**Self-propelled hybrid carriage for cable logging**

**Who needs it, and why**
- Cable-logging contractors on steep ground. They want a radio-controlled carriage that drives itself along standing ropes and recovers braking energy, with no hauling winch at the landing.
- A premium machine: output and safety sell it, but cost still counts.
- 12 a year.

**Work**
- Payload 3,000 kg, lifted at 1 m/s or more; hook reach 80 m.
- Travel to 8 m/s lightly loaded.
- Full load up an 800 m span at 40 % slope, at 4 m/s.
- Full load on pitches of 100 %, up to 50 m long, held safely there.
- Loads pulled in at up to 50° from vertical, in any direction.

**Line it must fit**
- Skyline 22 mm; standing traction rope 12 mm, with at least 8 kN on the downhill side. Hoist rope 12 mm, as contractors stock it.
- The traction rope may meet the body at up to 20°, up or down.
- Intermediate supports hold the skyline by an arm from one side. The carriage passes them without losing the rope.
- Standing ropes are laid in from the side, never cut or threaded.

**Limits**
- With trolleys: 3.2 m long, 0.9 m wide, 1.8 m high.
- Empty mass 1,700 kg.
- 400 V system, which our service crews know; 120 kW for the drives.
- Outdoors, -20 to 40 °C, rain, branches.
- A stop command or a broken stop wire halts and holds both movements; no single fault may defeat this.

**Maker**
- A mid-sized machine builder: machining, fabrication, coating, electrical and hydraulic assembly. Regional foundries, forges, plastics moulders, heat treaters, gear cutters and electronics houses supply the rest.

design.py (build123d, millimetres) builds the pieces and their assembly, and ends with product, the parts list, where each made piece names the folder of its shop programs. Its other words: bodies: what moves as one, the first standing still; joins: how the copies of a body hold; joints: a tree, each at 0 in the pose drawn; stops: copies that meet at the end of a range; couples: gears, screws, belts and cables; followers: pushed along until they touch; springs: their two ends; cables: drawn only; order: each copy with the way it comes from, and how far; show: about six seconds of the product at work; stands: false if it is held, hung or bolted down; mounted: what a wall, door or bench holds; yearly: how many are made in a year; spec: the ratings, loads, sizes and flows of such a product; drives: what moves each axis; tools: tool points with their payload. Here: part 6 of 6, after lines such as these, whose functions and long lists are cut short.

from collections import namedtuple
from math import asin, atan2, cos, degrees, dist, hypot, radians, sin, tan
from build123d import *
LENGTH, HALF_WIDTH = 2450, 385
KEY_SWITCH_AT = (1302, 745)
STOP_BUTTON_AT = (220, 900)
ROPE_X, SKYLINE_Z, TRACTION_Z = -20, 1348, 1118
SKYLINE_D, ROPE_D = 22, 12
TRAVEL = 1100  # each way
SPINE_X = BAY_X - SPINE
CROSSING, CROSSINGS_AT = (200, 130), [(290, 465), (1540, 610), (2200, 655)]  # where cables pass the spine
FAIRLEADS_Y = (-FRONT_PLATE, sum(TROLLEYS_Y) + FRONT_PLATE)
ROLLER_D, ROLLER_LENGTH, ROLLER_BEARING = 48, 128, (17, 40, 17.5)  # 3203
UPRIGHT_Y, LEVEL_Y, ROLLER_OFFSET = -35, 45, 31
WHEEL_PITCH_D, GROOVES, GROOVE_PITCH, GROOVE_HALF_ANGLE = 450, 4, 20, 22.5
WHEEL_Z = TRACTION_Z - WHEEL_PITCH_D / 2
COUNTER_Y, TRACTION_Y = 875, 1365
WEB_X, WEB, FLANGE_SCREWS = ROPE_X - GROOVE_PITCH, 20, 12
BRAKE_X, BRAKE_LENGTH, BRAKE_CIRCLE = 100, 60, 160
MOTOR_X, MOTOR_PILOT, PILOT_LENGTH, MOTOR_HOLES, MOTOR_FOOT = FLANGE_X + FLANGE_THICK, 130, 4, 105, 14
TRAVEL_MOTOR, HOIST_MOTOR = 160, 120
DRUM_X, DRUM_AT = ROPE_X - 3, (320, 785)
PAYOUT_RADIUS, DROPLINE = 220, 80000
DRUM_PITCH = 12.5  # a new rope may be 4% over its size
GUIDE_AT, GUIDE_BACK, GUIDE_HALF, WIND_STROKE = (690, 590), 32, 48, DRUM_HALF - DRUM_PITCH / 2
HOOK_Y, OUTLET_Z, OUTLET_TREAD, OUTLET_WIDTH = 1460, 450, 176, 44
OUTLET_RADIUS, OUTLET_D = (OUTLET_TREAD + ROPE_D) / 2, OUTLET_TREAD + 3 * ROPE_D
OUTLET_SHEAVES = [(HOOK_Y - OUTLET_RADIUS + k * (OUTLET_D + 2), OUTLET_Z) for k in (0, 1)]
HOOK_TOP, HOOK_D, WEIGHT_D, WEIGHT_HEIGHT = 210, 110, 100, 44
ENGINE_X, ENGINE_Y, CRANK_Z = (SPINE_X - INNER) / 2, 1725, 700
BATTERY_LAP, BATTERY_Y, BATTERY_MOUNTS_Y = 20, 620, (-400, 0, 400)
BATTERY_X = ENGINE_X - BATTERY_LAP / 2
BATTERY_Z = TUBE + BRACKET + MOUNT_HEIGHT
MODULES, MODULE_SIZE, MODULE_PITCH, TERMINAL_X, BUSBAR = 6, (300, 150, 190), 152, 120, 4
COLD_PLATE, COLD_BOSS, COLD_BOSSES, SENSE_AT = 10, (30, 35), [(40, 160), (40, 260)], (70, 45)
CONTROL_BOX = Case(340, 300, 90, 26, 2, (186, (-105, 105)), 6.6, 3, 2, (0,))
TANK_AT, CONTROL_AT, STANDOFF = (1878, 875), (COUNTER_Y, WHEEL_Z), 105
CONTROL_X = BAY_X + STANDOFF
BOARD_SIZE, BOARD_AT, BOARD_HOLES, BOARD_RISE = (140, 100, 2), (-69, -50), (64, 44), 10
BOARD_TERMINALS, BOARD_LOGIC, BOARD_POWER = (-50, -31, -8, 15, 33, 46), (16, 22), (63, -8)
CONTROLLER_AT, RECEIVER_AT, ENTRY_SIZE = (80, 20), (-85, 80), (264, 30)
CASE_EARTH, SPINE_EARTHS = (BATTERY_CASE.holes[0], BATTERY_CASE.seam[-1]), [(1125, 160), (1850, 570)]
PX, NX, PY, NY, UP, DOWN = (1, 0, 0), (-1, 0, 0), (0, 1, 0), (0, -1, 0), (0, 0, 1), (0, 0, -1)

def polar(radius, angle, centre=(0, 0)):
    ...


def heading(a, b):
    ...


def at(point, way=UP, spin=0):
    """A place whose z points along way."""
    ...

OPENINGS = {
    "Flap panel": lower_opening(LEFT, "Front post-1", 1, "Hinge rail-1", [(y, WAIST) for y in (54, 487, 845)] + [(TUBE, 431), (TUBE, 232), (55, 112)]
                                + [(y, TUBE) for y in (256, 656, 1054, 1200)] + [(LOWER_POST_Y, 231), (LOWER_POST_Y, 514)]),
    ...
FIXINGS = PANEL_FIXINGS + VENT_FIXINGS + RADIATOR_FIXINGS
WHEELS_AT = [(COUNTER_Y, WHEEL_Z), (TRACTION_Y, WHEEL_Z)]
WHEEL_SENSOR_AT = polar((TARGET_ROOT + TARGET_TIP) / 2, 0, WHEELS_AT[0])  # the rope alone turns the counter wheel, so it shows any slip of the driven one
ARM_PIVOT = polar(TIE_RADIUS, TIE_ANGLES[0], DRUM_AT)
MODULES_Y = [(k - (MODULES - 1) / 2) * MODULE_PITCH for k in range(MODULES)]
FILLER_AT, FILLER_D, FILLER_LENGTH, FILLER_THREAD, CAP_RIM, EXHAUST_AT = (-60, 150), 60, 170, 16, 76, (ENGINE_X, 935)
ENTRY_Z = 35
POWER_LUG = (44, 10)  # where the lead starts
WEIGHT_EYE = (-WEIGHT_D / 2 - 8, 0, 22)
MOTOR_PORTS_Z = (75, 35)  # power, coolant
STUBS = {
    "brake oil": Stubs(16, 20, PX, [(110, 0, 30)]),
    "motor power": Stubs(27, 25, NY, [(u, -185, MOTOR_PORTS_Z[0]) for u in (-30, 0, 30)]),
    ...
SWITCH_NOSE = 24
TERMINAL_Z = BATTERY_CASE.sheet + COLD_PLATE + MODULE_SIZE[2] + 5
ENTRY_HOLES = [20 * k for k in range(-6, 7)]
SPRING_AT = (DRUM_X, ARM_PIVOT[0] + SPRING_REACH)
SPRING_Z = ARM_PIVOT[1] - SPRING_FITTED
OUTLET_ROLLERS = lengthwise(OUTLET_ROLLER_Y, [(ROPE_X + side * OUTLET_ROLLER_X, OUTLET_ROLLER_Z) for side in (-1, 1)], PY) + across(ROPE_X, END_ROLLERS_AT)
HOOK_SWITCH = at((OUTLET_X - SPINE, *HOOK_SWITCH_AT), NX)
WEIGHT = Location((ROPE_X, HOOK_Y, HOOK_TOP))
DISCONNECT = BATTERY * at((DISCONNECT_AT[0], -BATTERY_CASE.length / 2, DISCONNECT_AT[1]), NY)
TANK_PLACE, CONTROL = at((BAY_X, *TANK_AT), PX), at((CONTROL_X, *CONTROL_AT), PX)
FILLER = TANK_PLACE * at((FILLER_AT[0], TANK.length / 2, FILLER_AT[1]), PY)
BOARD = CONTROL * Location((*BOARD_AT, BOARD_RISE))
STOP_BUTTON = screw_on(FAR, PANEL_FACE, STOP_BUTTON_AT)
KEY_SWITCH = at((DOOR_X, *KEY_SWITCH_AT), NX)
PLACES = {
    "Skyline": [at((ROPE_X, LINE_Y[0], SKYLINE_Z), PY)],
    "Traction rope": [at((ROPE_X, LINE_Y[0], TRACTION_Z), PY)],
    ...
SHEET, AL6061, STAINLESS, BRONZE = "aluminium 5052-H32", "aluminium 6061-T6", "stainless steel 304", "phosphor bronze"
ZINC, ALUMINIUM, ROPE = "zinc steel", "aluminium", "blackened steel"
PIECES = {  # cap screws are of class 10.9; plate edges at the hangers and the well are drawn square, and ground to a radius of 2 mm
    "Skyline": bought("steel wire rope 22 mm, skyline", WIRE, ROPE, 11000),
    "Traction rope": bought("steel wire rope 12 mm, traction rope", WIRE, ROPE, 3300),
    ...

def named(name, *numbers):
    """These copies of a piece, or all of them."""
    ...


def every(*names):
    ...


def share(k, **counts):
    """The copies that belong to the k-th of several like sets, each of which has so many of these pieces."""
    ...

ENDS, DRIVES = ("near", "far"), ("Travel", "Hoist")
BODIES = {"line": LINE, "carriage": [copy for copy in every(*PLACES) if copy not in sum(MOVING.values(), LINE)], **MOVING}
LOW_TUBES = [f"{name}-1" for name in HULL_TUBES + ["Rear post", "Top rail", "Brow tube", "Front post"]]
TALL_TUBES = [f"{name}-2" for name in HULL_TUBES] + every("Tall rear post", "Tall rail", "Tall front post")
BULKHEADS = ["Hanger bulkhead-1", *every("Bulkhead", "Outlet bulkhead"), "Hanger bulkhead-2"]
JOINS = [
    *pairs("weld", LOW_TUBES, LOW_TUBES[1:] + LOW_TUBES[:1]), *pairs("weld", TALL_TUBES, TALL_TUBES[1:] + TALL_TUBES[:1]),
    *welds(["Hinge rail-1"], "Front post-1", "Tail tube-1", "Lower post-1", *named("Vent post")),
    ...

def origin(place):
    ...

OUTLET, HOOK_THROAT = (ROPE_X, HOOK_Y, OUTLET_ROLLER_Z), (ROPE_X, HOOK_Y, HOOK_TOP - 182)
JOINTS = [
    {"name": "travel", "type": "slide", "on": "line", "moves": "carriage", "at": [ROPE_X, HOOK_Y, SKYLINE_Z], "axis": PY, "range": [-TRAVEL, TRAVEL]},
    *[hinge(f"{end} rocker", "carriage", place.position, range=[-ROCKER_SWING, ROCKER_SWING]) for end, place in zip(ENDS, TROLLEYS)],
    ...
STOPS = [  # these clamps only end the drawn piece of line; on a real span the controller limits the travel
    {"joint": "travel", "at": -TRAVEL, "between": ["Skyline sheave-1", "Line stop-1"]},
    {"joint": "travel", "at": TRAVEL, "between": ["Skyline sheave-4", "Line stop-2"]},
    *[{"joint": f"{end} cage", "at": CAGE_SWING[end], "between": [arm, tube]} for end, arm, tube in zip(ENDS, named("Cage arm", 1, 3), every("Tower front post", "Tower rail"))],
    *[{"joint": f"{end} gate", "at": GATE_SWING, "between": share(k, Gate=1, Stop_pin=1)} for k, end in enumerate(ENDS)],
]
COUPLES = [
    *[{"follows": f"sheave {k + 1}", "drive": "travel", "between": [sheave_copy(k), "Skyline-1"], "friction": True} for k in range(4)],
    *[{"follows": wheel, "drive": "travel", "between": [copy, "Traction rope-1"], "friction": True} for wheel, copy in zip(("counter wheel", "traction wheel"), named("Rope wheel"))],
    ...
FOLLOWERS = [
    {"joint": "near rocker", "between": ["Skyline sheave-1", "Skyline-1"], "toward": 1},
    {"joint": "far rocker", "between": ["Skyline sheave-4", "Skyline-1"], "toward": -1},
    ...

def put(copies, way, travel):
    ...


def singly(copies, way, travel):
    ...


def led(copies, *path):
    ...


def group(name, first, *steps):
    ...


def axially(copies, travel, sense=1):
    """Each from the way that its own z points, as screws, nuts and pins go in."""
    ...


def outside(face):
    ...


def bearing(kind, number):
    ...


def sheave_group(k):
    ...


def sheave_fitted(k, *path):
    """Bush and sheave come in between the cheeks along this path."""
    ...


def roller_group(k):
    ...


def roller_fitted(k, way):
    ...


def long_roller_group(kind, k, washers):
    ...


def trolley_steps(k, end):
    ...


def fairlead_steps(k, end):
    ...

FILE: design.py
def gearbox(drive):
    return every(*[f"{drive} gearbox {part}" for part in ("spindle", "housing", "input")])


def drive_steps(k, drive, *path):
    return [*axially(share(k, Spindle_screw=FLANGE_SCREWS), 60), put(every(f"{drive} brake", f"{drive} brake discs"), PX, 320), put(f"Motor flange-{k + 1}", PX, 260), *axially(share(k, Brake_screw=6), 120),
            led(every(f"{drive} motor stator", f"{drive} motor rotor"), *path), *axially(share(k, Motor_screw=4), 200)]


def earth_steps(k, *path):
    return [led(share(k, Cable_lug=1), *path), *axially(share(k, Earth_screw=1, Earth_nut=1), 40)]


def through_roof(copies, *shift):
    return led(copies, *shift, (0, 0, 900))


FRAME_STEPS = [
    {"put": TALL_TUBES[:1]}, *singly(TALL_TUBES[1:] + ["Waist rail-1"], NX, 60), put(["Lower post-2"] + named("Bay post"), NX, 60), put(every("Cross tube", "Tower tube"), NX, 60),
    put(BULKHEADS, NX, 750), put(named("Rib"), NX, 550), put(every("Tower front post", "Tower rear post"), NX, 480), put("Tower rail-1", NX, 480),
    group("spine", "Spine-1", put(named("Fairlead pad"), NX, 40)),
    put("@spine", NX, 480), put(every("Bridge", "Seat rib"), PX, 310), put(every("Axle boss", "Gearbox seat", "Travel seat", "Keeper pad", "Roof tube", "Spring seat", "Outlet arm") + named("Mount bracket", 3, 4, 8, 9, 10), NX, 550),
    put("Spring pilot-1", UP, 30), *singly(["Outlet shelf-2", "Outlet cheek-2", "Outlet cheek-1", "Outlet shelf-1"], NX, 220), put("Rope guard-1", UP, 30), put(named("Roller lug"), NX, 220),
    put("Well front-1", DOWN, 400), put("Spine funnel-1", DOWN, 200), *singly(every("Well cover", "Outlet wall"), NX, 260), put("Wall funnel-1", DOWN, 200), put(named("Mouth plate"), DOWN, 200),
    put("Front brace-1", NX, 480), put("Tow lug-1", NY, 40), put("Tow lug-2", PY, 40),
    *singly(LOW_TUBES + ["Hinge rail-1"], NX, 60), put(["Lower post-1"] + named("Vent post"), NX, 60), put(named("Mount bracket", 1, 2, 5, 6, 7) + ["Door rest-1"], UP, 60),
    *[put([tab for tab, fixing in zip(named("Tab"), FIXINGS) if outside(fixing.face) == way], way, 40) for way in dict.fromkeys(outside(fixing.face) for fixing in FIXINGS)],
]
OUTLET_STEPS = [
    *axially(named("Rivet nut"), 30), put(every("Window trim", "Lead trim"), NX, 30),
    *[step for k, run in ((4, [(0, OUTLET_D + 2, 0)]), (5, [])) for step in (sheave_group(k), *sheave_fitted(k, *run, (0, 0, 240), (-130, 0, 0), (0, -150, 0), (0, 0, 900)))],
    *[step for k in range(len(OUTLET_ROLLERS)) for step in (long_roller_group("Outlet", k, k), put(f"@outlet roller {k + 1}", DOWN, 380), *axially(share(k + 3, Tie_screw=2), 60))],
    *[step for k in (0, 1) for step in (long_roller_group("Mouth", k, k + len(OUTLET_ROLLERS)), put(f"@mouth roller {k + 1}", DOWN, 120), *axially(share(k, Mouth_screw=2), 60))],
]
BATTERY_STEPS = [  # the leads are fastened with the lid off; the service plug, which closes the circuit, goes in last
    group("battery", "Battery tray-1", put("Battery disconnect-1", NY, 40), *axially(named("Disconnect screw"), 30), put("Cold plate-1", UP, 320),
          put(named("Battery module"), UP, 280), *axially(named("Module screw"), 40), put(every("Busbar", "Power lug", "Service socket"), UP, 80),
          *axially(named("Terminal screw"), 80), put(named("Battery seal"), UP, 280), *axially(named("Drain valve", 1, 2), 20), put(named("Battery gasket"), UP, 20),
          put(share(0, Seam_spacer=16, Case_washer=6), UP, 20), put("Battery lid-1", UP, 280), *axially(share(0, Seam_screw=15, Seam_nut=15) + share(1, Case_washer=6), 30),
          put(named("Rubber mount", *range(5, 11)), DOWN, 20), *axially(named("Case screw"), 30), *earth_steps(0, (0, 0, 280))),
    *earth_steps(1, (-480, 0, 0)), *earth_steps(2, (-200, 0, 0), (0, 0, 900)), put(named("Rubber mount", 1, 2, 3, 4), UP, 30), led("@battery", (0, 0, 5), (0, 10, 0), (-500, 0, 0)),
    led(named("Mount screw", 1, 2, 3, 4), (0, 0, -45), (-500, 0, 0)), *axially(named("Mount screw", *range(5, 11)), 80),
]
DRIVE_STEPS = [
    group("counter wheel", "Counter hub-1", put("Target disc-1", PX, 90), *axially(named("Target screw"), 90),
          put(bearing("Counter", 1), NX, 40), put("Counter shim-1", PX, 100), put("Counter spacer-1", PX, 100), put(bearing("Counter", 2), PX, 40), put("Counter axle-1", PX, 130),
          *axially(["Counter cap-1"], 30), *axially(["End screw-11"], 50), put("Rope wheel-1", NX, 160), *axially(share(2, Web_screw=FLANGE_SCREWS), 60)),
    through_roof("@counter wheel", (-105, 0, 0)), *axially(["Counter cap-2"], 250), *axially(["End screw-12"], 250), *axially(["Wheel sensor-1"], 300), *axially(["Sensor nut-1"], 300),
    group("traction wheel", gearbox("Travel"), put("Rope wheel-2", NX, 180), *axially(share(0, Web_screw=FLANGE_SCREWS), 80)),
    through_roof("@traction wheel", (-105, 0, 0)), through_roof(named("Rope keeper"), (-200, 0, 0)), *axially(named("Keeper screw"), 140),
    group("drum shell", "Drum barrel-1", put("Drum web-1", NX, 80), put("Anchor flange-1", NX, 20), put("Drum flange-1", PX, 20), {"put": ["Dropline-1"], "in_place": "wound"},
          *axially(named("Rope anchor"), 30), *axially(named("Anchor screw"), 50)),
    group("drum cover", "Drum cover-1", put("Drum stub-1", NX, 30), put(bearing("Drum", 1), NX, 50)),
    group("drum", gearbox("Hoist"), put("@drum shell", NX, 200), *axially(share(1, Web_screw=FLANGE_SCREWS), 130), put("@drum cover", NX, 30), *axially(named("Cover screw"), 90)),
    through_roof("@drum", (-140, 0, 0), (0, 110, 0)),
    led("Pressure spring-1", (0, 0, 18), (-450, 0, 0)),
    group("pressure arm", "Arm sleeve-1", put("Pressure arm-1", PX, 140), put("Arm bridge-1", DOWN, 60), *axially(["Spring pilot-2"], 30), put("Pressure pin-1", NX, 90),
          *axially(named("Pressure roller"), 80), *axially(named("Pin washer"), 20), *axially(named("Pin screw"), 30), *axially(named("Arm bush"), 40), put("Tie bar-1", NX, 240)),
    through_roof("@pressure arm", (0, 0, 60), (-40, 0, 0)), put("Tie bar-2", NX, 480), led("Tie bar-3", (-10, 0, 0), (0, 0, -30), (-500, 0, 0)),
    *axially(share(0, Tie_screw=3), 60), through_roof("Bearing plate-1", (-55, 0, 0), (0, 90, 0)), *axially(share(1, Tie_screw=3), 60),
    through_roof("Drum bearing housing-1", (-50, 0, 0)), *axially(named("Bearing screw"), 60),
    *axially(["Magnet bolt-1"], 60), through_roof("Encoder-1", (-25, 0, 0)), *axially(named("Encoder screw"), 60),
    roller_group(8), roller_group(9), group("guide", "Guide back-1", put(named("Guide plate"), PY, 20)),
    group("level wind", every("Wind axis", "Wind slide"), put("@guide", PY, 30), *axially(share(0, Wind_screw=4), 60), *roller_fitted(8, PY), *roller_fitted(9, PY)),
    led("@level wind", (-20, 0, 0), (0, 0, -115), (-500, 0, 0)), *axially(share(1, Wind_screw=4), 400),
    *drive_steps(0, "Travel", (320, 0, 0)), *drive_steps(1, "Hoist", (60, 0, 0), (0, 0, 80), (260, 0, 0)),
]
SUPPLY_STEPS = [
    through_roof(every("Engine", "Generator", "Silencer", "Air filter")), *axially(named("Mount screw", *range(11, 15)), 40),
    group("tank", "Tank tray-1", put("Tank shell-1", PX, 250), *axially(every("Filler neck", "Fuel spigot"), 20)),
    through_roof("@tank", (20, 0, 0)), led("Coolant pump-1", (100, 0, 0), (0, -30, 0), (380, 0, 0)), led("Braking resistor-1", (-20, 0, 0), (0, 185, 0), (-460, 0, 0)),
    put("Hook switch-1", NX, 300), led("Switch nut-1", (25, 0, 0), (0, 0, -280)),
    *axially(every("Distribution box", "Inverter", "Travel inverter", "Generator inverter", "Hydraulic pack", "Power module", "Converter", "Buffer battery"), 480), through_roof("Header tank-1", (20, 0, 0)),
    *axially(named("Unit screw", *range(1, 41)), 480), *axially(named("Unit screw", *range(41, 49)), 200), *axially(named("Standoff"), 320),
    group("control box", "Control tray-1", *axially(every("Board standoff", "Vehicle controller", "Radio receiver"), 110), *axially(named("Box screw"), 30),
          put("Brake board-1", PX, 110), *axially(named("Board screw"), 110), *axially(["Cable entry-1", "Drain valve-3"], 30), put(named("Control seal"), PX, 110),
          put(named("Control gasket"), PX, 20), put(named("Seam spacer")[16:], PX, 20), put("Control lid-1", PX, 110), *axially(named("Seam screw")[15:] + named("Seam nut")[15:], 30)),
    put("@control box", PX, 220), put(every("Engine radiator", "Engine fan"), NX, 140), led(every("Radiator", "Fan"), (100, 0, 0), (0, 55, 0), (220, 0, 0)),
    *axially(every("Slope radiator", "Slope fan"), 160), *axially(named("Standoff screw"), 40),
]


def panel_screws(*names):
    return [screw for screw, name in zip(named("Panel screw"), PANEL_OF_FIXING) if name in names]


def panel_steps(name, what=None):
    return [put(what or f"{name}-1", outside(OPENINGS[name].face), 60), *axially(panel_screws(name), 30)]


PANEL_OF_FIXING = [name for name, opening in OPENINGS.items() for _ in opening.spots]
ROOF_STEPS = [
    group("front roof", "Front roof-1", *axially(named("Hood nut"), 20), put("Roof upstand-1", PX, 220)),
    *[led(roof, (0, 0, 9), (-480, 0, 0)) for roof in ("@front roof", "Rear roof-1")], *axially(panel_screws("Front roof", "Rear roof"), 30), *panel_steps("Tower roof"), *panel_steps("Rear panel"),
    led("Wheel hood-1", (0, 0, 20), (-480, 0, 0)), *axially(every("Hood screw", "Filler cap"), 80), led("Service plug-1", (0, 0, 60), (-200, 0, 0)),
    group("front plate", "Front plate-1", put("Antenna-1", NY, 30), put("Radome-1", NY, 30), *axially(named("Radome screw"), 40)),
    put("@front plate", NY, 120), *axially(named("Front washer"), 20), *axially(named("Front bolt"), 40),
]
GROUPED_PANELS = {"Flap panel": "@flap", "Tail side panel": "@tail side", "Rear tower panel": "@rear tower", "Far belly strip": "Belly strip-2", "Far keel strip": "Keel strip-2"}
SKIN_STEPS = [
    group("flap", "Flap panel-1", put(every("Upper stiffener", "Lower stiffener"), PX, 20), *axially(named("Stiffener screw", *range(1, 8)), 30),
          *axially(named("Flap hinge"), 20), *axially(share(0, Flap_screw=8), 30), *axially(named("Flap nut"), 20)),
    group("tail side", "Tail side panel-1", put("Tail stiffener-1", PX, 20), *axially(named("Stiffener screw", 8, 9), 30)),
    group("rear tower", "Rear tower panel-1", *axially(["Stop button-1"], 60), *axially(["Panel nut-4"], 60)),
    *[step for name in OPENINGS if name not in ("Front roof", "Rear roof", "Tower roof", "Rear panel") for step in panel_steps(name, GROUPED_PANELS.get(name))],
    *axially(share(1, Flap_screw=8) + ["Rest screw-1"], 30),
    group("doors", "Door-1", *axially(every("Latch cup", "Handle"), 40), *[put(share(k, Latch_body=1, Latch_spindle=1), NX, 60) for k in (0, 1)],
          *axially(share(0, Panel_nut=2), 40), put(named("Latch cam"), PX, 20), *axially(named("Cam screw"), 30),
          put("Vent door-1", NX, 20), *[put(share(k, Hinge_leaf=1, Door_leaf=1), NX, 20) for k in (0, 1)], *axially(every("Door screw", "Key switch"), 60), *axially(named("Door nut") + ["Panel nut-3"], 60)),
    led("@doors", (0, 16, 0), (-60, 0, 0)), *axially(named("Vent screw"), 30),
]
ORDER = [
    *FRAME_STEPS, *OUTLET_STEPS, *BATTERY_STEPS, *DRIVE_STEPS, *SUPPLY_STEPS, *ROOF_STEPS,
    *fairlead_steps(0, "near"), *fairlead_steps(1, "far"),
    *trolley_steps(0, "near"), *trolley_steps(1, "far"), *SKIN_STEPS,
    put("Limit weight-1", DOWN, 300), put("Hook-1", DOWN, 300),
    put(every("Skyline", "Traction rope"), NY, 4200),  # on site the standing ropes are laid in from the door side, with cages and gates swung open and the hood and keepers off
    put("Line stop-1", NY, 400), put("Line stop-2", PY, 400),
]


# Cables and hoses

def port(piece, name, number=0, copy=0):
    """The place of a socket, with z pointing out of it."""
    return PLACES[piece][copy] * at(STUBS[name].ends[number], STUBS[name].way)


def to(**changes):
    return changes


def cable(d, finish, source, *moves, into):
    """It leaves its source, makes the moves, and runs square into its target; bends have 3.3 diameters' radius."""
    corners, way = [source.position], into.z_axis.direction
    for move in moves:
        corners.append(Vector(*[move.get(axis, now) for axis, now in zip("xyz", corners[-1])]))
    lead = into.position + way * (corners[-1] - into.position).dot(way)
    corners += [lead, into.position] if (lead - corners[-1]).length > 1 else [into.position]
    runs = [b - a for a, b in zip(corners, corners[1:])]
    points = [(corners[0], runs[0])]
    for k, (corner, a, b) in enumerate(zip(corners[1:], runs, runs[1:])):
        reach = min(3.3 * d * tan(radians(a.get_angle(b)) / 2), a.length * (0.48 if k else 0.96), b.length * (0.48 if k < len(runs) - 2 else 0.96))
        points += [(corner - a.normalized() * reach, a), (corner + b.normalized() * reach, b)] if reach > 0.5 else []
    return {"d": d, "finish": finish, "through": [["carriage", list(point), list(run.normalized())] for point, run in points + [(corners[-1], runs[-1])]]}


ORANGE, SHEATH, HOSE, EARTH = "#f07818 plastic", "black rubber", "#2a2c30 plastic", "#9cc020 plastic"
ENTRY_X, ENTRY_LOW, ENTRY_HIGH = CONTROL_X + ENTRY_Z, WHEEL_Z - CONTROL_BOX.length / 2 - 50, WHEEL_Z - CONTROL_BOX.length / 2 + 14
LANE_Z, LANES_X = 560, range(338, 280, -9)  # the 24 V and signal bundle runs under the waist rail; its ties are not drawn
BACK_CROSSING_Y = CROSSINGS_AT[1][0]
PHASES_X, HOSES_X = (MOTOR_X + z for z in MOTOR_PORTS_Z)


def box_terminal(hole):
    """Above the entry's holes lie the board's terminals, and then the controller's plug."""
    if hole < len(BOARD_TERMINALS):
        return BOARD * at((BOARD_TERMINALS[hole], -BOARD_SIZE[1] / 2, 6), NY)
    return at((ENTRY_X, CONTROL_AT[0] + ENTRY_HOLES[hole], WHEEL_Z + CONTROLLER_AT[1] - 101), DOWN)


def from_box(d, hole, lane, *moves, into):
    leave = [to(z=ENTRY_HIGH + 27), to(x=ENTRY_X, y=CONTROL_AT[0] + ENTRY_HOLES[hole], z=ENTRY_HIGH + 3)] if hole < len(BOARD_TERMINALS) else []
    return cable(d, SHEATH, box_terminal(hole), *leave, to(z=ENTRY_LOW), to(x=LANES_X[lane]), to(z=LANE_Z), *moves, into=into)


def to_controller(d, source, x, z, u):
    return cable(d, SHEATH, source, to(x=x), to(z=z), to(y=CONTROL_AT[0] + u), into=CONTROL * at((u, CONTROLLER_AT[1] - 101, 44), NY))


def bus(number):
    return port("Distribution box", "distribution power", number)


def signal(inverter, number):
    return port(inverter, "inverter signal", number)


def feed(number):
    return port("Power module", "power module", number)


def cold_port(number):
    return PLACES["Cold plate"][0] * at((COLD_BOSSES[number][0] + COLD_BOSS[0] / 2, COLD_BOSSES[number][1], 12 - COLD_BOSS[1]), PX)


def power_lug(number):
    return PLACES["Power lug"][number] * at((POWER_LUG[0], 0, POWER_LUG[1]), PX)


def wraps():
    """Three turns of the traction rope round both wheels, one groove further at each."""
    radius, points = WHEEL_PITCH_D / 2, []
    for turn_number in range(3):
        for centre, groove, start in ((WHEELS_AT[1], turn_number, 90), (WHEELS_AT[0], turn_number + 1, -90)):
            points += [[[ROPE_X + groove * GROOVE_PITCH, *polar(radius, start - step, centre)], [0, *polar(1, start - step - 90)]] for step in range(0, 181, 30)]
    points += [[[ROPE_X + 3 * GROOVE_PITCH, TRACTION_Y, TRACTION_Z], PY], [[ROPE_X, FAIRLEADS_Y[1] + UPRIGHT_Y, TRACTION_Z], PY]]
    return {"d": ROPE_D, "finish": ROPE, "through": [["carriage", *point] for point in points]}


def dropline():
    """From under the drum, between the level wind's rollers, over the first outlet sheave, down to the hook."""
    sheave = OUTLET_SHEAVES[0]
    slope = heading(DRUM_AT, sheave) + degrees(asin((PAYOUT_RADIUS + OUTLET_RADIUS) / dist(DRUM_AT, sheave)))
    start = polar(PAYOUT_RADIUS, slope - 90, DRUM_AT)
    points = ([("level wind", spot, slope) for spot in (start, polar(GUIDE_AT[0] + ROLLER_D / 2 - start[0], slope, start))]
              + [("carriage", polar(OUTLET_RADIUS, angle + 90, sheave), angle) for angle in (slope, -30, -60, -90)])
    return {"d": ROPE_D, "finish": ROPE, "through": [[body, [ROPE_X, *spot], [0, *polar(1, angle)]] for body, spot, angle in points]
            + [["carriage", OUTLET, DOWN], ["hook", [ROPE_X, HOOK_Y, HOOK_TOP], DOWN]]}


def weight_cord():
    """While the hook is parked it hangs slack; the loop of its spare length is not drawn"""
    nose, eye = HOOK_SWITCH * Location((0, 0, -SWITCH_NOSE)), WEIGHT * Location(WEIGHT_EYE)
    return {"d": 3, "finish": STAINLESS, "through": [["carriage", origin(nose), PX], ["limit weight", origin(eye), DOWN]]}


def lug(number):
    return PLACES["Cable lug"][number] * at((34, 0, 6), PX)


def above_slope(socket, z):
    """Where the line of a socket on the slope reaches this height."""
    way = socket.z_axis.direction
    return socket.position.Y + (z - socket.position.Z) * way.Y / way.Z


def key_terminal(side):
    return KEY_SWITCH * at((0, side * 5, -43), DOWN)


CABLES = [
    dropline(),
    wraps(),
    weight_cord(),
    # 400 V, and the straps that bond what stands on rubber to the frame
    *[cable(18, ORANGE, power_lug(k), into=port("Battery disconnect", "disconnect studs", 1 - k)) for k in (0, 1)],
    *[cable(21, ORANGE, port("Battery disconnect", "disconnect power", k), to(x=bus(k).position.X), to(z=490), into=bus(k)) for k in (0, 1)],
    cable(20, ORANGE, bus(2), to(z=490), to(x=-197), into=port("Braking resistor", "resistor")),
    cable(12, ORANGE, bus(3), to(z=460), to(x=-105), to(y=890), into=port("Converter", "converter", 2)),
    *[cable(21, ORANGE, bus(4 + k), to(z=550), to(y=570), to(y=650, z=502), into=port("Travel inverter", "travel supply", k)) for k in (0, 1)],
    *[cable(15, ORANGE, bus(6 + k), to(z=490), into=port("Inverter", "hoist supply", k)) for k in (0, 1)],
    *[cable(15, ORANGE, port("Inverter", "hoist phases", k), to(x=PHASES_X), to(z=480 + 25 * k), into=port("Hoist motor stator", "motor power", k)) for k in range(3)],
    *[cable(21, ORANGE, port("Travel inverter", "travel phases", k), to(x=PHASES_X), to(z=570 - 30 * k), into=port("Travel motor stator", "motor power", k)) for k in range(3)],
    cable(19, ORANGE, port("Distribution box", "distribution front"), to(x=300), to(y=1690), to(z=595), into=port("Generator inverter", "generator power", 0)),
    cable(19, ORANGE, port("Generator inverter", "generator power", 1), to(z=600), to(x=165, y=2220, z=660), into=port("Generator", "generator")),
    cable(7, EARTH, lug(0), to(y=SPINE_EARTHS[0][0]), to(x=SPINE_X - 6), into=lug(1)),
    cable(7, EARTH, lug(2), to(z=CRANK_Z - 60), into=port("Engine", "engine", 2)),
    # 24 V and signals
    cable(4, SHEATH, port("Battery disconnect", "disconnect sense"), to(y=168), to(x=BATTERY_X + SENSE_AT[0], y=BATTERY_Y + MODULES_Y[0] - SENSE_AT[1], z=304), into=port("Battery module", "module sense")),
    *[cable(4, SHEATH, port("Battery module", "module sense", 1 - k % 2, k), to(z=BATTERY_Z + TERMINAL_Z + 32), into=port("Battery module", "module sense", 1 - k % 2, k + 1)) for k in range(MODULES - 1)],
    *[cable(10, SHEATH, port("Converter", "converter", k), to(x=-130), into=port("Buffer battery", "buffer battery", 2 + k)) for k in (0, 1)],
    cable(8, SHEATH, port("Buffer battery", "buffer battery"), to(x=-245), to(y=KEY_SWITCH_AT[0]), into=key_terminal(1)),
    from_box(8, 0, 0, to(y=BACK_CROSSING_Y - 30), to(z=630), to(x=-290), to(y=1250), to(z=KEY_SWITCH_AT[1] + 5), into=key_terminal(-1)),
    cable(14, SHEATH, port("Buffer battery", "buffer battery", 1), to(x=-160), to(y=BACK_CROSSING_Y - 55), to(z=590), to(x=315), to(y=2132), into=port("Hydraulic pack", "pack motor")),
    from_box(6, 1, 1, to(y=2310), to(z=STOP_BUTTON_AT[1]), into=STOP_BUTTON * at((0, 0, -48), DOWN)),
    from_box(8, 2, 2, to(y=2170), into=port("Hydraulic pack", "pack valves")),
    from_box(7, 3, 3, to(y=590), into=signal("Inverter", 3)),
    *[cable(7, SHEATH, signal(source, k + 1), to(x=235), *moves, into=signal(target, k)) for k in (0, 3)
      for source, target, moves in (("Inverter", "Travel inverter", [to(y=780), to(y=840, z=signal("Travel inverter", k).position.Z)]),
                                    ("Travel inverter", "Generator inverter", [to(y=1650), to(y=1770, z=signal("Generator inverter", k).position.Z)]))],
    cable(7, SHEATH, signal("Generator inverter", 4), to(x=235), to(y=2120), to(z=625), to(x=66), to(z=820), into=port("Engine", "engine", 3)),
    from_box(7, 4, 4, to(y=290), into=port("Distribution box", "distribution signal", 1)),
    cable(8, SHEATH, port("Distribution box", "distribution signal"), to(x=265), to(z=430), to(x=DISCONNECT.position.X), into=port("Battery disconnect", "disconnect signal")),
    from_box(7, 5, 4, to(y=1300), to(z=381), into=port("Coolant pump", "pump")),
    from_box(7, 7, 5, to(y=340), into=port("Distribution box", "distribution signal", 2)),
    cable(7, SHEATH, port("Distribution box", "distribution signal", 3), to(x=262), to(y=470), to(y=535, z=280), into=signal("Inverter", 0)),
    cable(7, SHEATH, signal("Inverter", 2), to(x=347), to(y=DRUM_AT[0]), to(z=540), to(x=310, z=600), into=port("Hoist motor stator", f"resolver {HOIST_MOTOR}")),
    cable(7, SHEATH, signal("Travel inverter", 2), to(x=350), into=port("Travel motor stator", f"resolver {TRAVEL_MOTOR}")),
    from_box(8, 8, 3, to(y=2150), to(z=675), to(x=54), to(z=820), into=port("Engine", "engine")),
    cable(12, SHEATH, port("Buffer battery", "buffer battery", 4), to(x=-115), into=feed(0)),
    cable(7, SHEATH, feed(1), to(x=-135), to(z=522), to(x=port("Wind axis", "level wind").position.X), into=port("Wind axis", "level wind")),
    cable(7, SHEATH, feed(2), to(x=-335), to(y=1340), into=port("Braking resistor", "resistor pump")),
    cable(7, SHEATH, feed(3), to(x=-295), to(y=1745), into=port("Engine fan", "fan")),
    cable(10, SHEATH, feed(4), to(x=-278), to(y=above_slope(port("Slope fan", "slope fan"), feed(4).position.Z)), into=port("Slope fan", "slope fan")),
    cable(8, SHEATH, feed(5), to(x=-140), to(y=1745), to(x=-277), to(z=CRANK_Z + 90), into=port("Engine", "engine supply")),
    from_box(6, 9, 6, to(y=262), to(z=430), to(x=port("Encoder", "encoder").position.X), into=port("Encoder", "encoder")),
    from_box(5, 10, 5, to(y=BACK_CROSSING_Y + 20), to(z=615), to(x=-172), to(z=400), to(y=HOOK_Y), into=port("Hook switch", "hook switch")),
    cable(5, SHEATH, box_terminal(11), to(z=ENTRY_LOW), to(x=170), to(y=WHEEL_SENSOR_AT[0]), into=port("Wheel sensor", "wheel sensor")),
    from_box(7, 12, 6, to(y=1275), to(z=510), to(x=305, z=475), to(z=330), into=port("Fan", "fan")),

    cable(4, SHEATH, port("Antenna", "antenna"), to(y=40), to(z=440), to(y=120), to(x=LANES_X[3]), to(z=LANE_Z), to(y=CONTROL_AT[0]), to(z=ENTRY_LOW), to(x=ENTRY_X), to(z=ENTRY_HIGH + 100),
          into=port("Radio receiver", "receiver")),
    cable(4, SHEATH, port("Radio receiver", "receiver", 1), to(y=CONTROL_AT[0] - 7), to(x=262), to(z=785), to(y=CONTROL_AT[0] + 19), into=CONTROL * at((19, CONTROLLER_AT[1] - 101, 44), NY)),
    to_controller(5, BOARD * at((*BOARD_LOGIC, 9)), 272, 778, 125),
    to_controller(5, BOARD * at((*BOARD_POWER, 17)), 270, 768, 57),
    # Coolant, oil, fuel and exhaust; the clips of the hoses are not drawn
    cable(16, HOSE, port("Coolant pump", "pump outlet"), into=port("Radiator", "radiator", 0)),
    cable(16, HOSE, port("Radiator", "radiator", 1), to(y=1230), to(x=260, y=1130, z=cold_port(0).position.Z), into=cold_port(0)),
    cable(16, HOSE, cold_port(1), to(x=142), into=port("Travel inverter", "travel coolant", 1)),
    cable(16, HOSE, port("Travel inverter", "travel coolant"), to(z=80), into=port("Inverter", "inverter coolant", 1)),
    cable(16, HOSE, port("Inverter", "inverter coolant"), to(z=115), to(x=HOSES_X, y=490), to(z=535), into=port("Hoist motor stator", "motor coolant")),
    cable(16, HOSE, port("Hoist motor stator", "motor coolant", 1), to(z=585), to(y=1000), to(y=1110, z=520), into=port("Travel motor stator", "motor coolant")),
    cable(16, HOSE, port("Travel motor stator", "motor coolant", 1), to(z=530), to(y=1745), to(z=205), into=port("Generator inverter", "inverter coolant", 0)),
    cable(16, HOSE, port("Generator inverter", "inverter coolant", 1), to(z=218), to(x=325), to(z=445), to(y=1220), into=port("Coolant pump", "pump inlet")),
    cable(16, HOSE, port("Header tank", "header fill"), into=port("Coolant pump", "pump fill")),
    *[cable(8, HOSE, port(f"{drive} motor stator", "motor vent"), to(z=1150), into=port("Header tank", "header vents", k)) for k, drive in enumerate(DRIVES[::-1])],
    *[cable(20, HOSE, port("Engine", "engine coolant", k), to(x=-345), into=port("Engine radiator", "radiator", 1 - k)) for k in (0, 1)],
    cable(25, HOSE, port("Engine radiator", "radiator branch"), to(z=600), to(x=-197, y=1290, z=450), into=port("Braking resistor", "resistor coolant")),
    cable(25, HOSE, port("Braking resistor", "resistor coolant", 1), to(z=466), to(x=-318, y=1520), to(y=above_slope(port("Slope radiator", "slope radiator", 1), 466)), into=port("Slope radiator", "slope radiator", 1)),
    cable(25, HOSE, port("Engine radiator", "radiator branch", 1), to(z=540), to(y=1750), to(x=-318, y=1850), to(y=above_slope(port("Slope radiator", "slope radiator"), 540)), into=port("Slope radiator", "slope radiator")),
    cable(10, HOSE, port("Hydraulic pack", "pack oil"), to(z=1110), to(y=1640), to(x=205, y=TRACTION_Y + 143, z=1000), to(z=WHEEL_Z), to(x=BRAKE_X + 30), into=port("Travel brake", "brake oil")),
    cable(10, HOSE, port("Hydraulic pack", "pack oil", 1), to(z=1110), to(y=570), to(z=DRUM_AT[1]), into=port("Hoist brake", "brake oil")),
    cable(10, HOSE, PLACES["Fuel spigot"][0] * at((0, 0, 24)), to(z=618), to(y=2178), to(x=40), to(z=780), into=port("Engine", "engine", 1)),
    cable(40, STAINLESS, port("Silencer", "exhaust"), into=at((EXHAUST_AT[0], LENGTH, EXHAUST_AT[1]), NY)),
]

product = {
    "name": "Self-propelled hybrid timber carriage",
    "yearly": 12,
    "stands": False,
    "mounted": every("Skyline", "Traction rope"),
    "pieces": PIECES,
    "bodies": BODIES,
    "joins": JOINS,
    "joints": JOINTS,
    "stops": STOPS,
    "couples": COUPLES,
    "followers": FOLLOWERS,
    "springs": [{"copy": "Pressure spring-1", "from": ["carriage", [*SPRING_AT, SPRING_Z]], "to": ["pressure arm", [*SPRING_AT, ARM_PIVOT[1]]]}],
    # Each motor gives its full torque up to its rated power, and less at top speed. Each brake holds 1.5 times the full load, the travel brake on a 100% slope,
    # and slips before its gearbox is overloaded: at 10300 N m (46 kN of rope pull) and 10000 N m.
    # The line is rigged with the sloping tail downhill, and the traction rope behind the carriage at 8 kN or more. Its three turns grip 10.7 times that tension
    # at a friction of 0.1, so the full load on a 100% slope needs 2.8 kN. The controller stops on any slip between motor and counter wheel, counts the way
    # from the counter wheel, and is set to zero at the landing. The level wind follows the drum's encoder and turns back after each twelve turns;
    # the full load pushes it aside with 3.1 kN at the ends of its stroke.
    # The hoist's torque limit follows the layer, from 7000 N m on the top one to 5400 N m on the lowest, so that the motor never pulls more than 32 kN.
    "drives": [
        {"joint": "travel", "by": every("Travel motor stator", "Travel motor rotor"), "rated": 20000, "peak": 36000, "speed": 8000, "brake": True},
        {"joint": "level wind", "by": every("Wind axis", "Wind slide"), "rated": 3500, "peak": 6000, "speed": 20},
        {"joint": "drum", "by": every("Hoist motor stator", "Hoist motor rotor"), "rated": 6600, "peak": 8800, "speed": 390, "brake": True},
    ],
    "tools": [{"on": "Hook-1", "at": HOOK_THROAT, "payload_kg": 3000}],
    # 400 V, 300 A: six modules in series, with the fused service plug in their middle -> disconnect (contactors, precharge, fuse) -> distribution box, by screened single cores
    #   of 95 mm2 (21 mm; 18 mm unscreened inside the case). The bus floats, under the box's insulation monitor.
    #   The controller closes the main contactor only when the battery management has precharged the bus to 95%.
    #   Travel motor: travel inverter, 250 A and 450 A peak, two and three single cores of 95 mm2. Hoist motor: its inverter, 120 A and 170 A peak, single cores of 35 mm2 (15 mm).
    #   The generator feeds 45 A in through its inverter, 3 x 10 and 2 x 16 mm2 (19 mm). Each motor's resolver and thermistors go to its inverter, 7 mm cable.
    #   Resistor: the box's chopper, 63 A and 150 A for a minute, 2 x 25 mm2 (20 mm). Once the battery is full, the controller slows a descent to the 25 kW
    #   that it takes without end. Its pump drives 30 l/min of the engine's coolant through it and both hot radiators: at 95 C, in air of 40 C,
    #   the one in the slope sheds 22 kW (0.6 m3/s) and the one behind the door 7 kW.
    #   The drives' coolant passes the battery's cold plate first, and is filled and vented at the header tank.
    # 24 V, 80 A: converter -> buffer battery (two cores of 25 mm2) -> hydraulic pack (33 A for seconds, 2 x 6 mm2), -> power module (40 A, 2 x 10 mm2),
    #   and -> key switch -> brake board (15 A, 8 mm cable). The power module feeds, whether the engine runs or not, the slope fan (21 A, 10 mm cable), the engine fan (6 A),
    #   the resistor's pump (2.5 A) and the level wind's servo (6 A peak, with CAN), each by a 7 mm cable, and the engine's controller (4 A, 8 mm cable).
    #   The stop button's two contacts hold in the board's two force-guided relays. These feed the valves of both brakes and the pack's motor relay (1 A each, 8 mm cable),
    #   the main contactor (1 A, 7 mm cable), and the two channels of the safe torque off, whose 7 mm cable runs through all three inverters to the engine's stop input.
    #   The button, the relays' contacts and all that they feed lie behind a 7.5 A fuse of their own.
    #   A stop or a broken wire shuts both brakes, cuts the drives and stops the engine. The controller reads both relays back, and waits for a reset from the radio.
    #   The board also feeds the coolant pump (4 A) and the controller. The controller drives the lower fan (6 A) and reads receiver, drum encoder, wheel sensor and hook switch.
    #   CAN runs to the distribution box, and from there to the battery management and through the inverters; a second line goes to the engine, and on to the power module.
    #   That cable also brings the stop line, without which the level wind has no supply. A 4 mm lead chains the modules' protection boards to the battery management.
    "cables": CABLES,
    "order": ORDER,
    "show": [
        {"move": {"travel": -TRAVEL + 100}, "seconds": 1.2},
        {"move": {"drum": 320, "level wind": DRUM_PITCH * 320 / 360}, "seconds": 1.4},
        {"move": {"drum": 130, "level wind": DRUM_PITCH * 130 / 360}, "seconds": 1.2},
        {"move": {"travel": TRAVEL - 100}, "seconds": 2.2},
    ],
    "spec": {"grams": 1300000, "volts": 400, "watts": 120000, "use": "outdoor", "celsius": [-20, 40],
             "loads": [{"on": "Hook-1", "newtons": 30000, "way": DOWN, "at": HOOK_THROAT}],
             "flows": [{"of": "diesel", "bar": 0.03, "in": origin(FILLER * Location((0, 0, 20))), "out": origin(PLACES["Fuel spigot"][0] * Location((0, 0, 22))), "bore": 5}]},
}
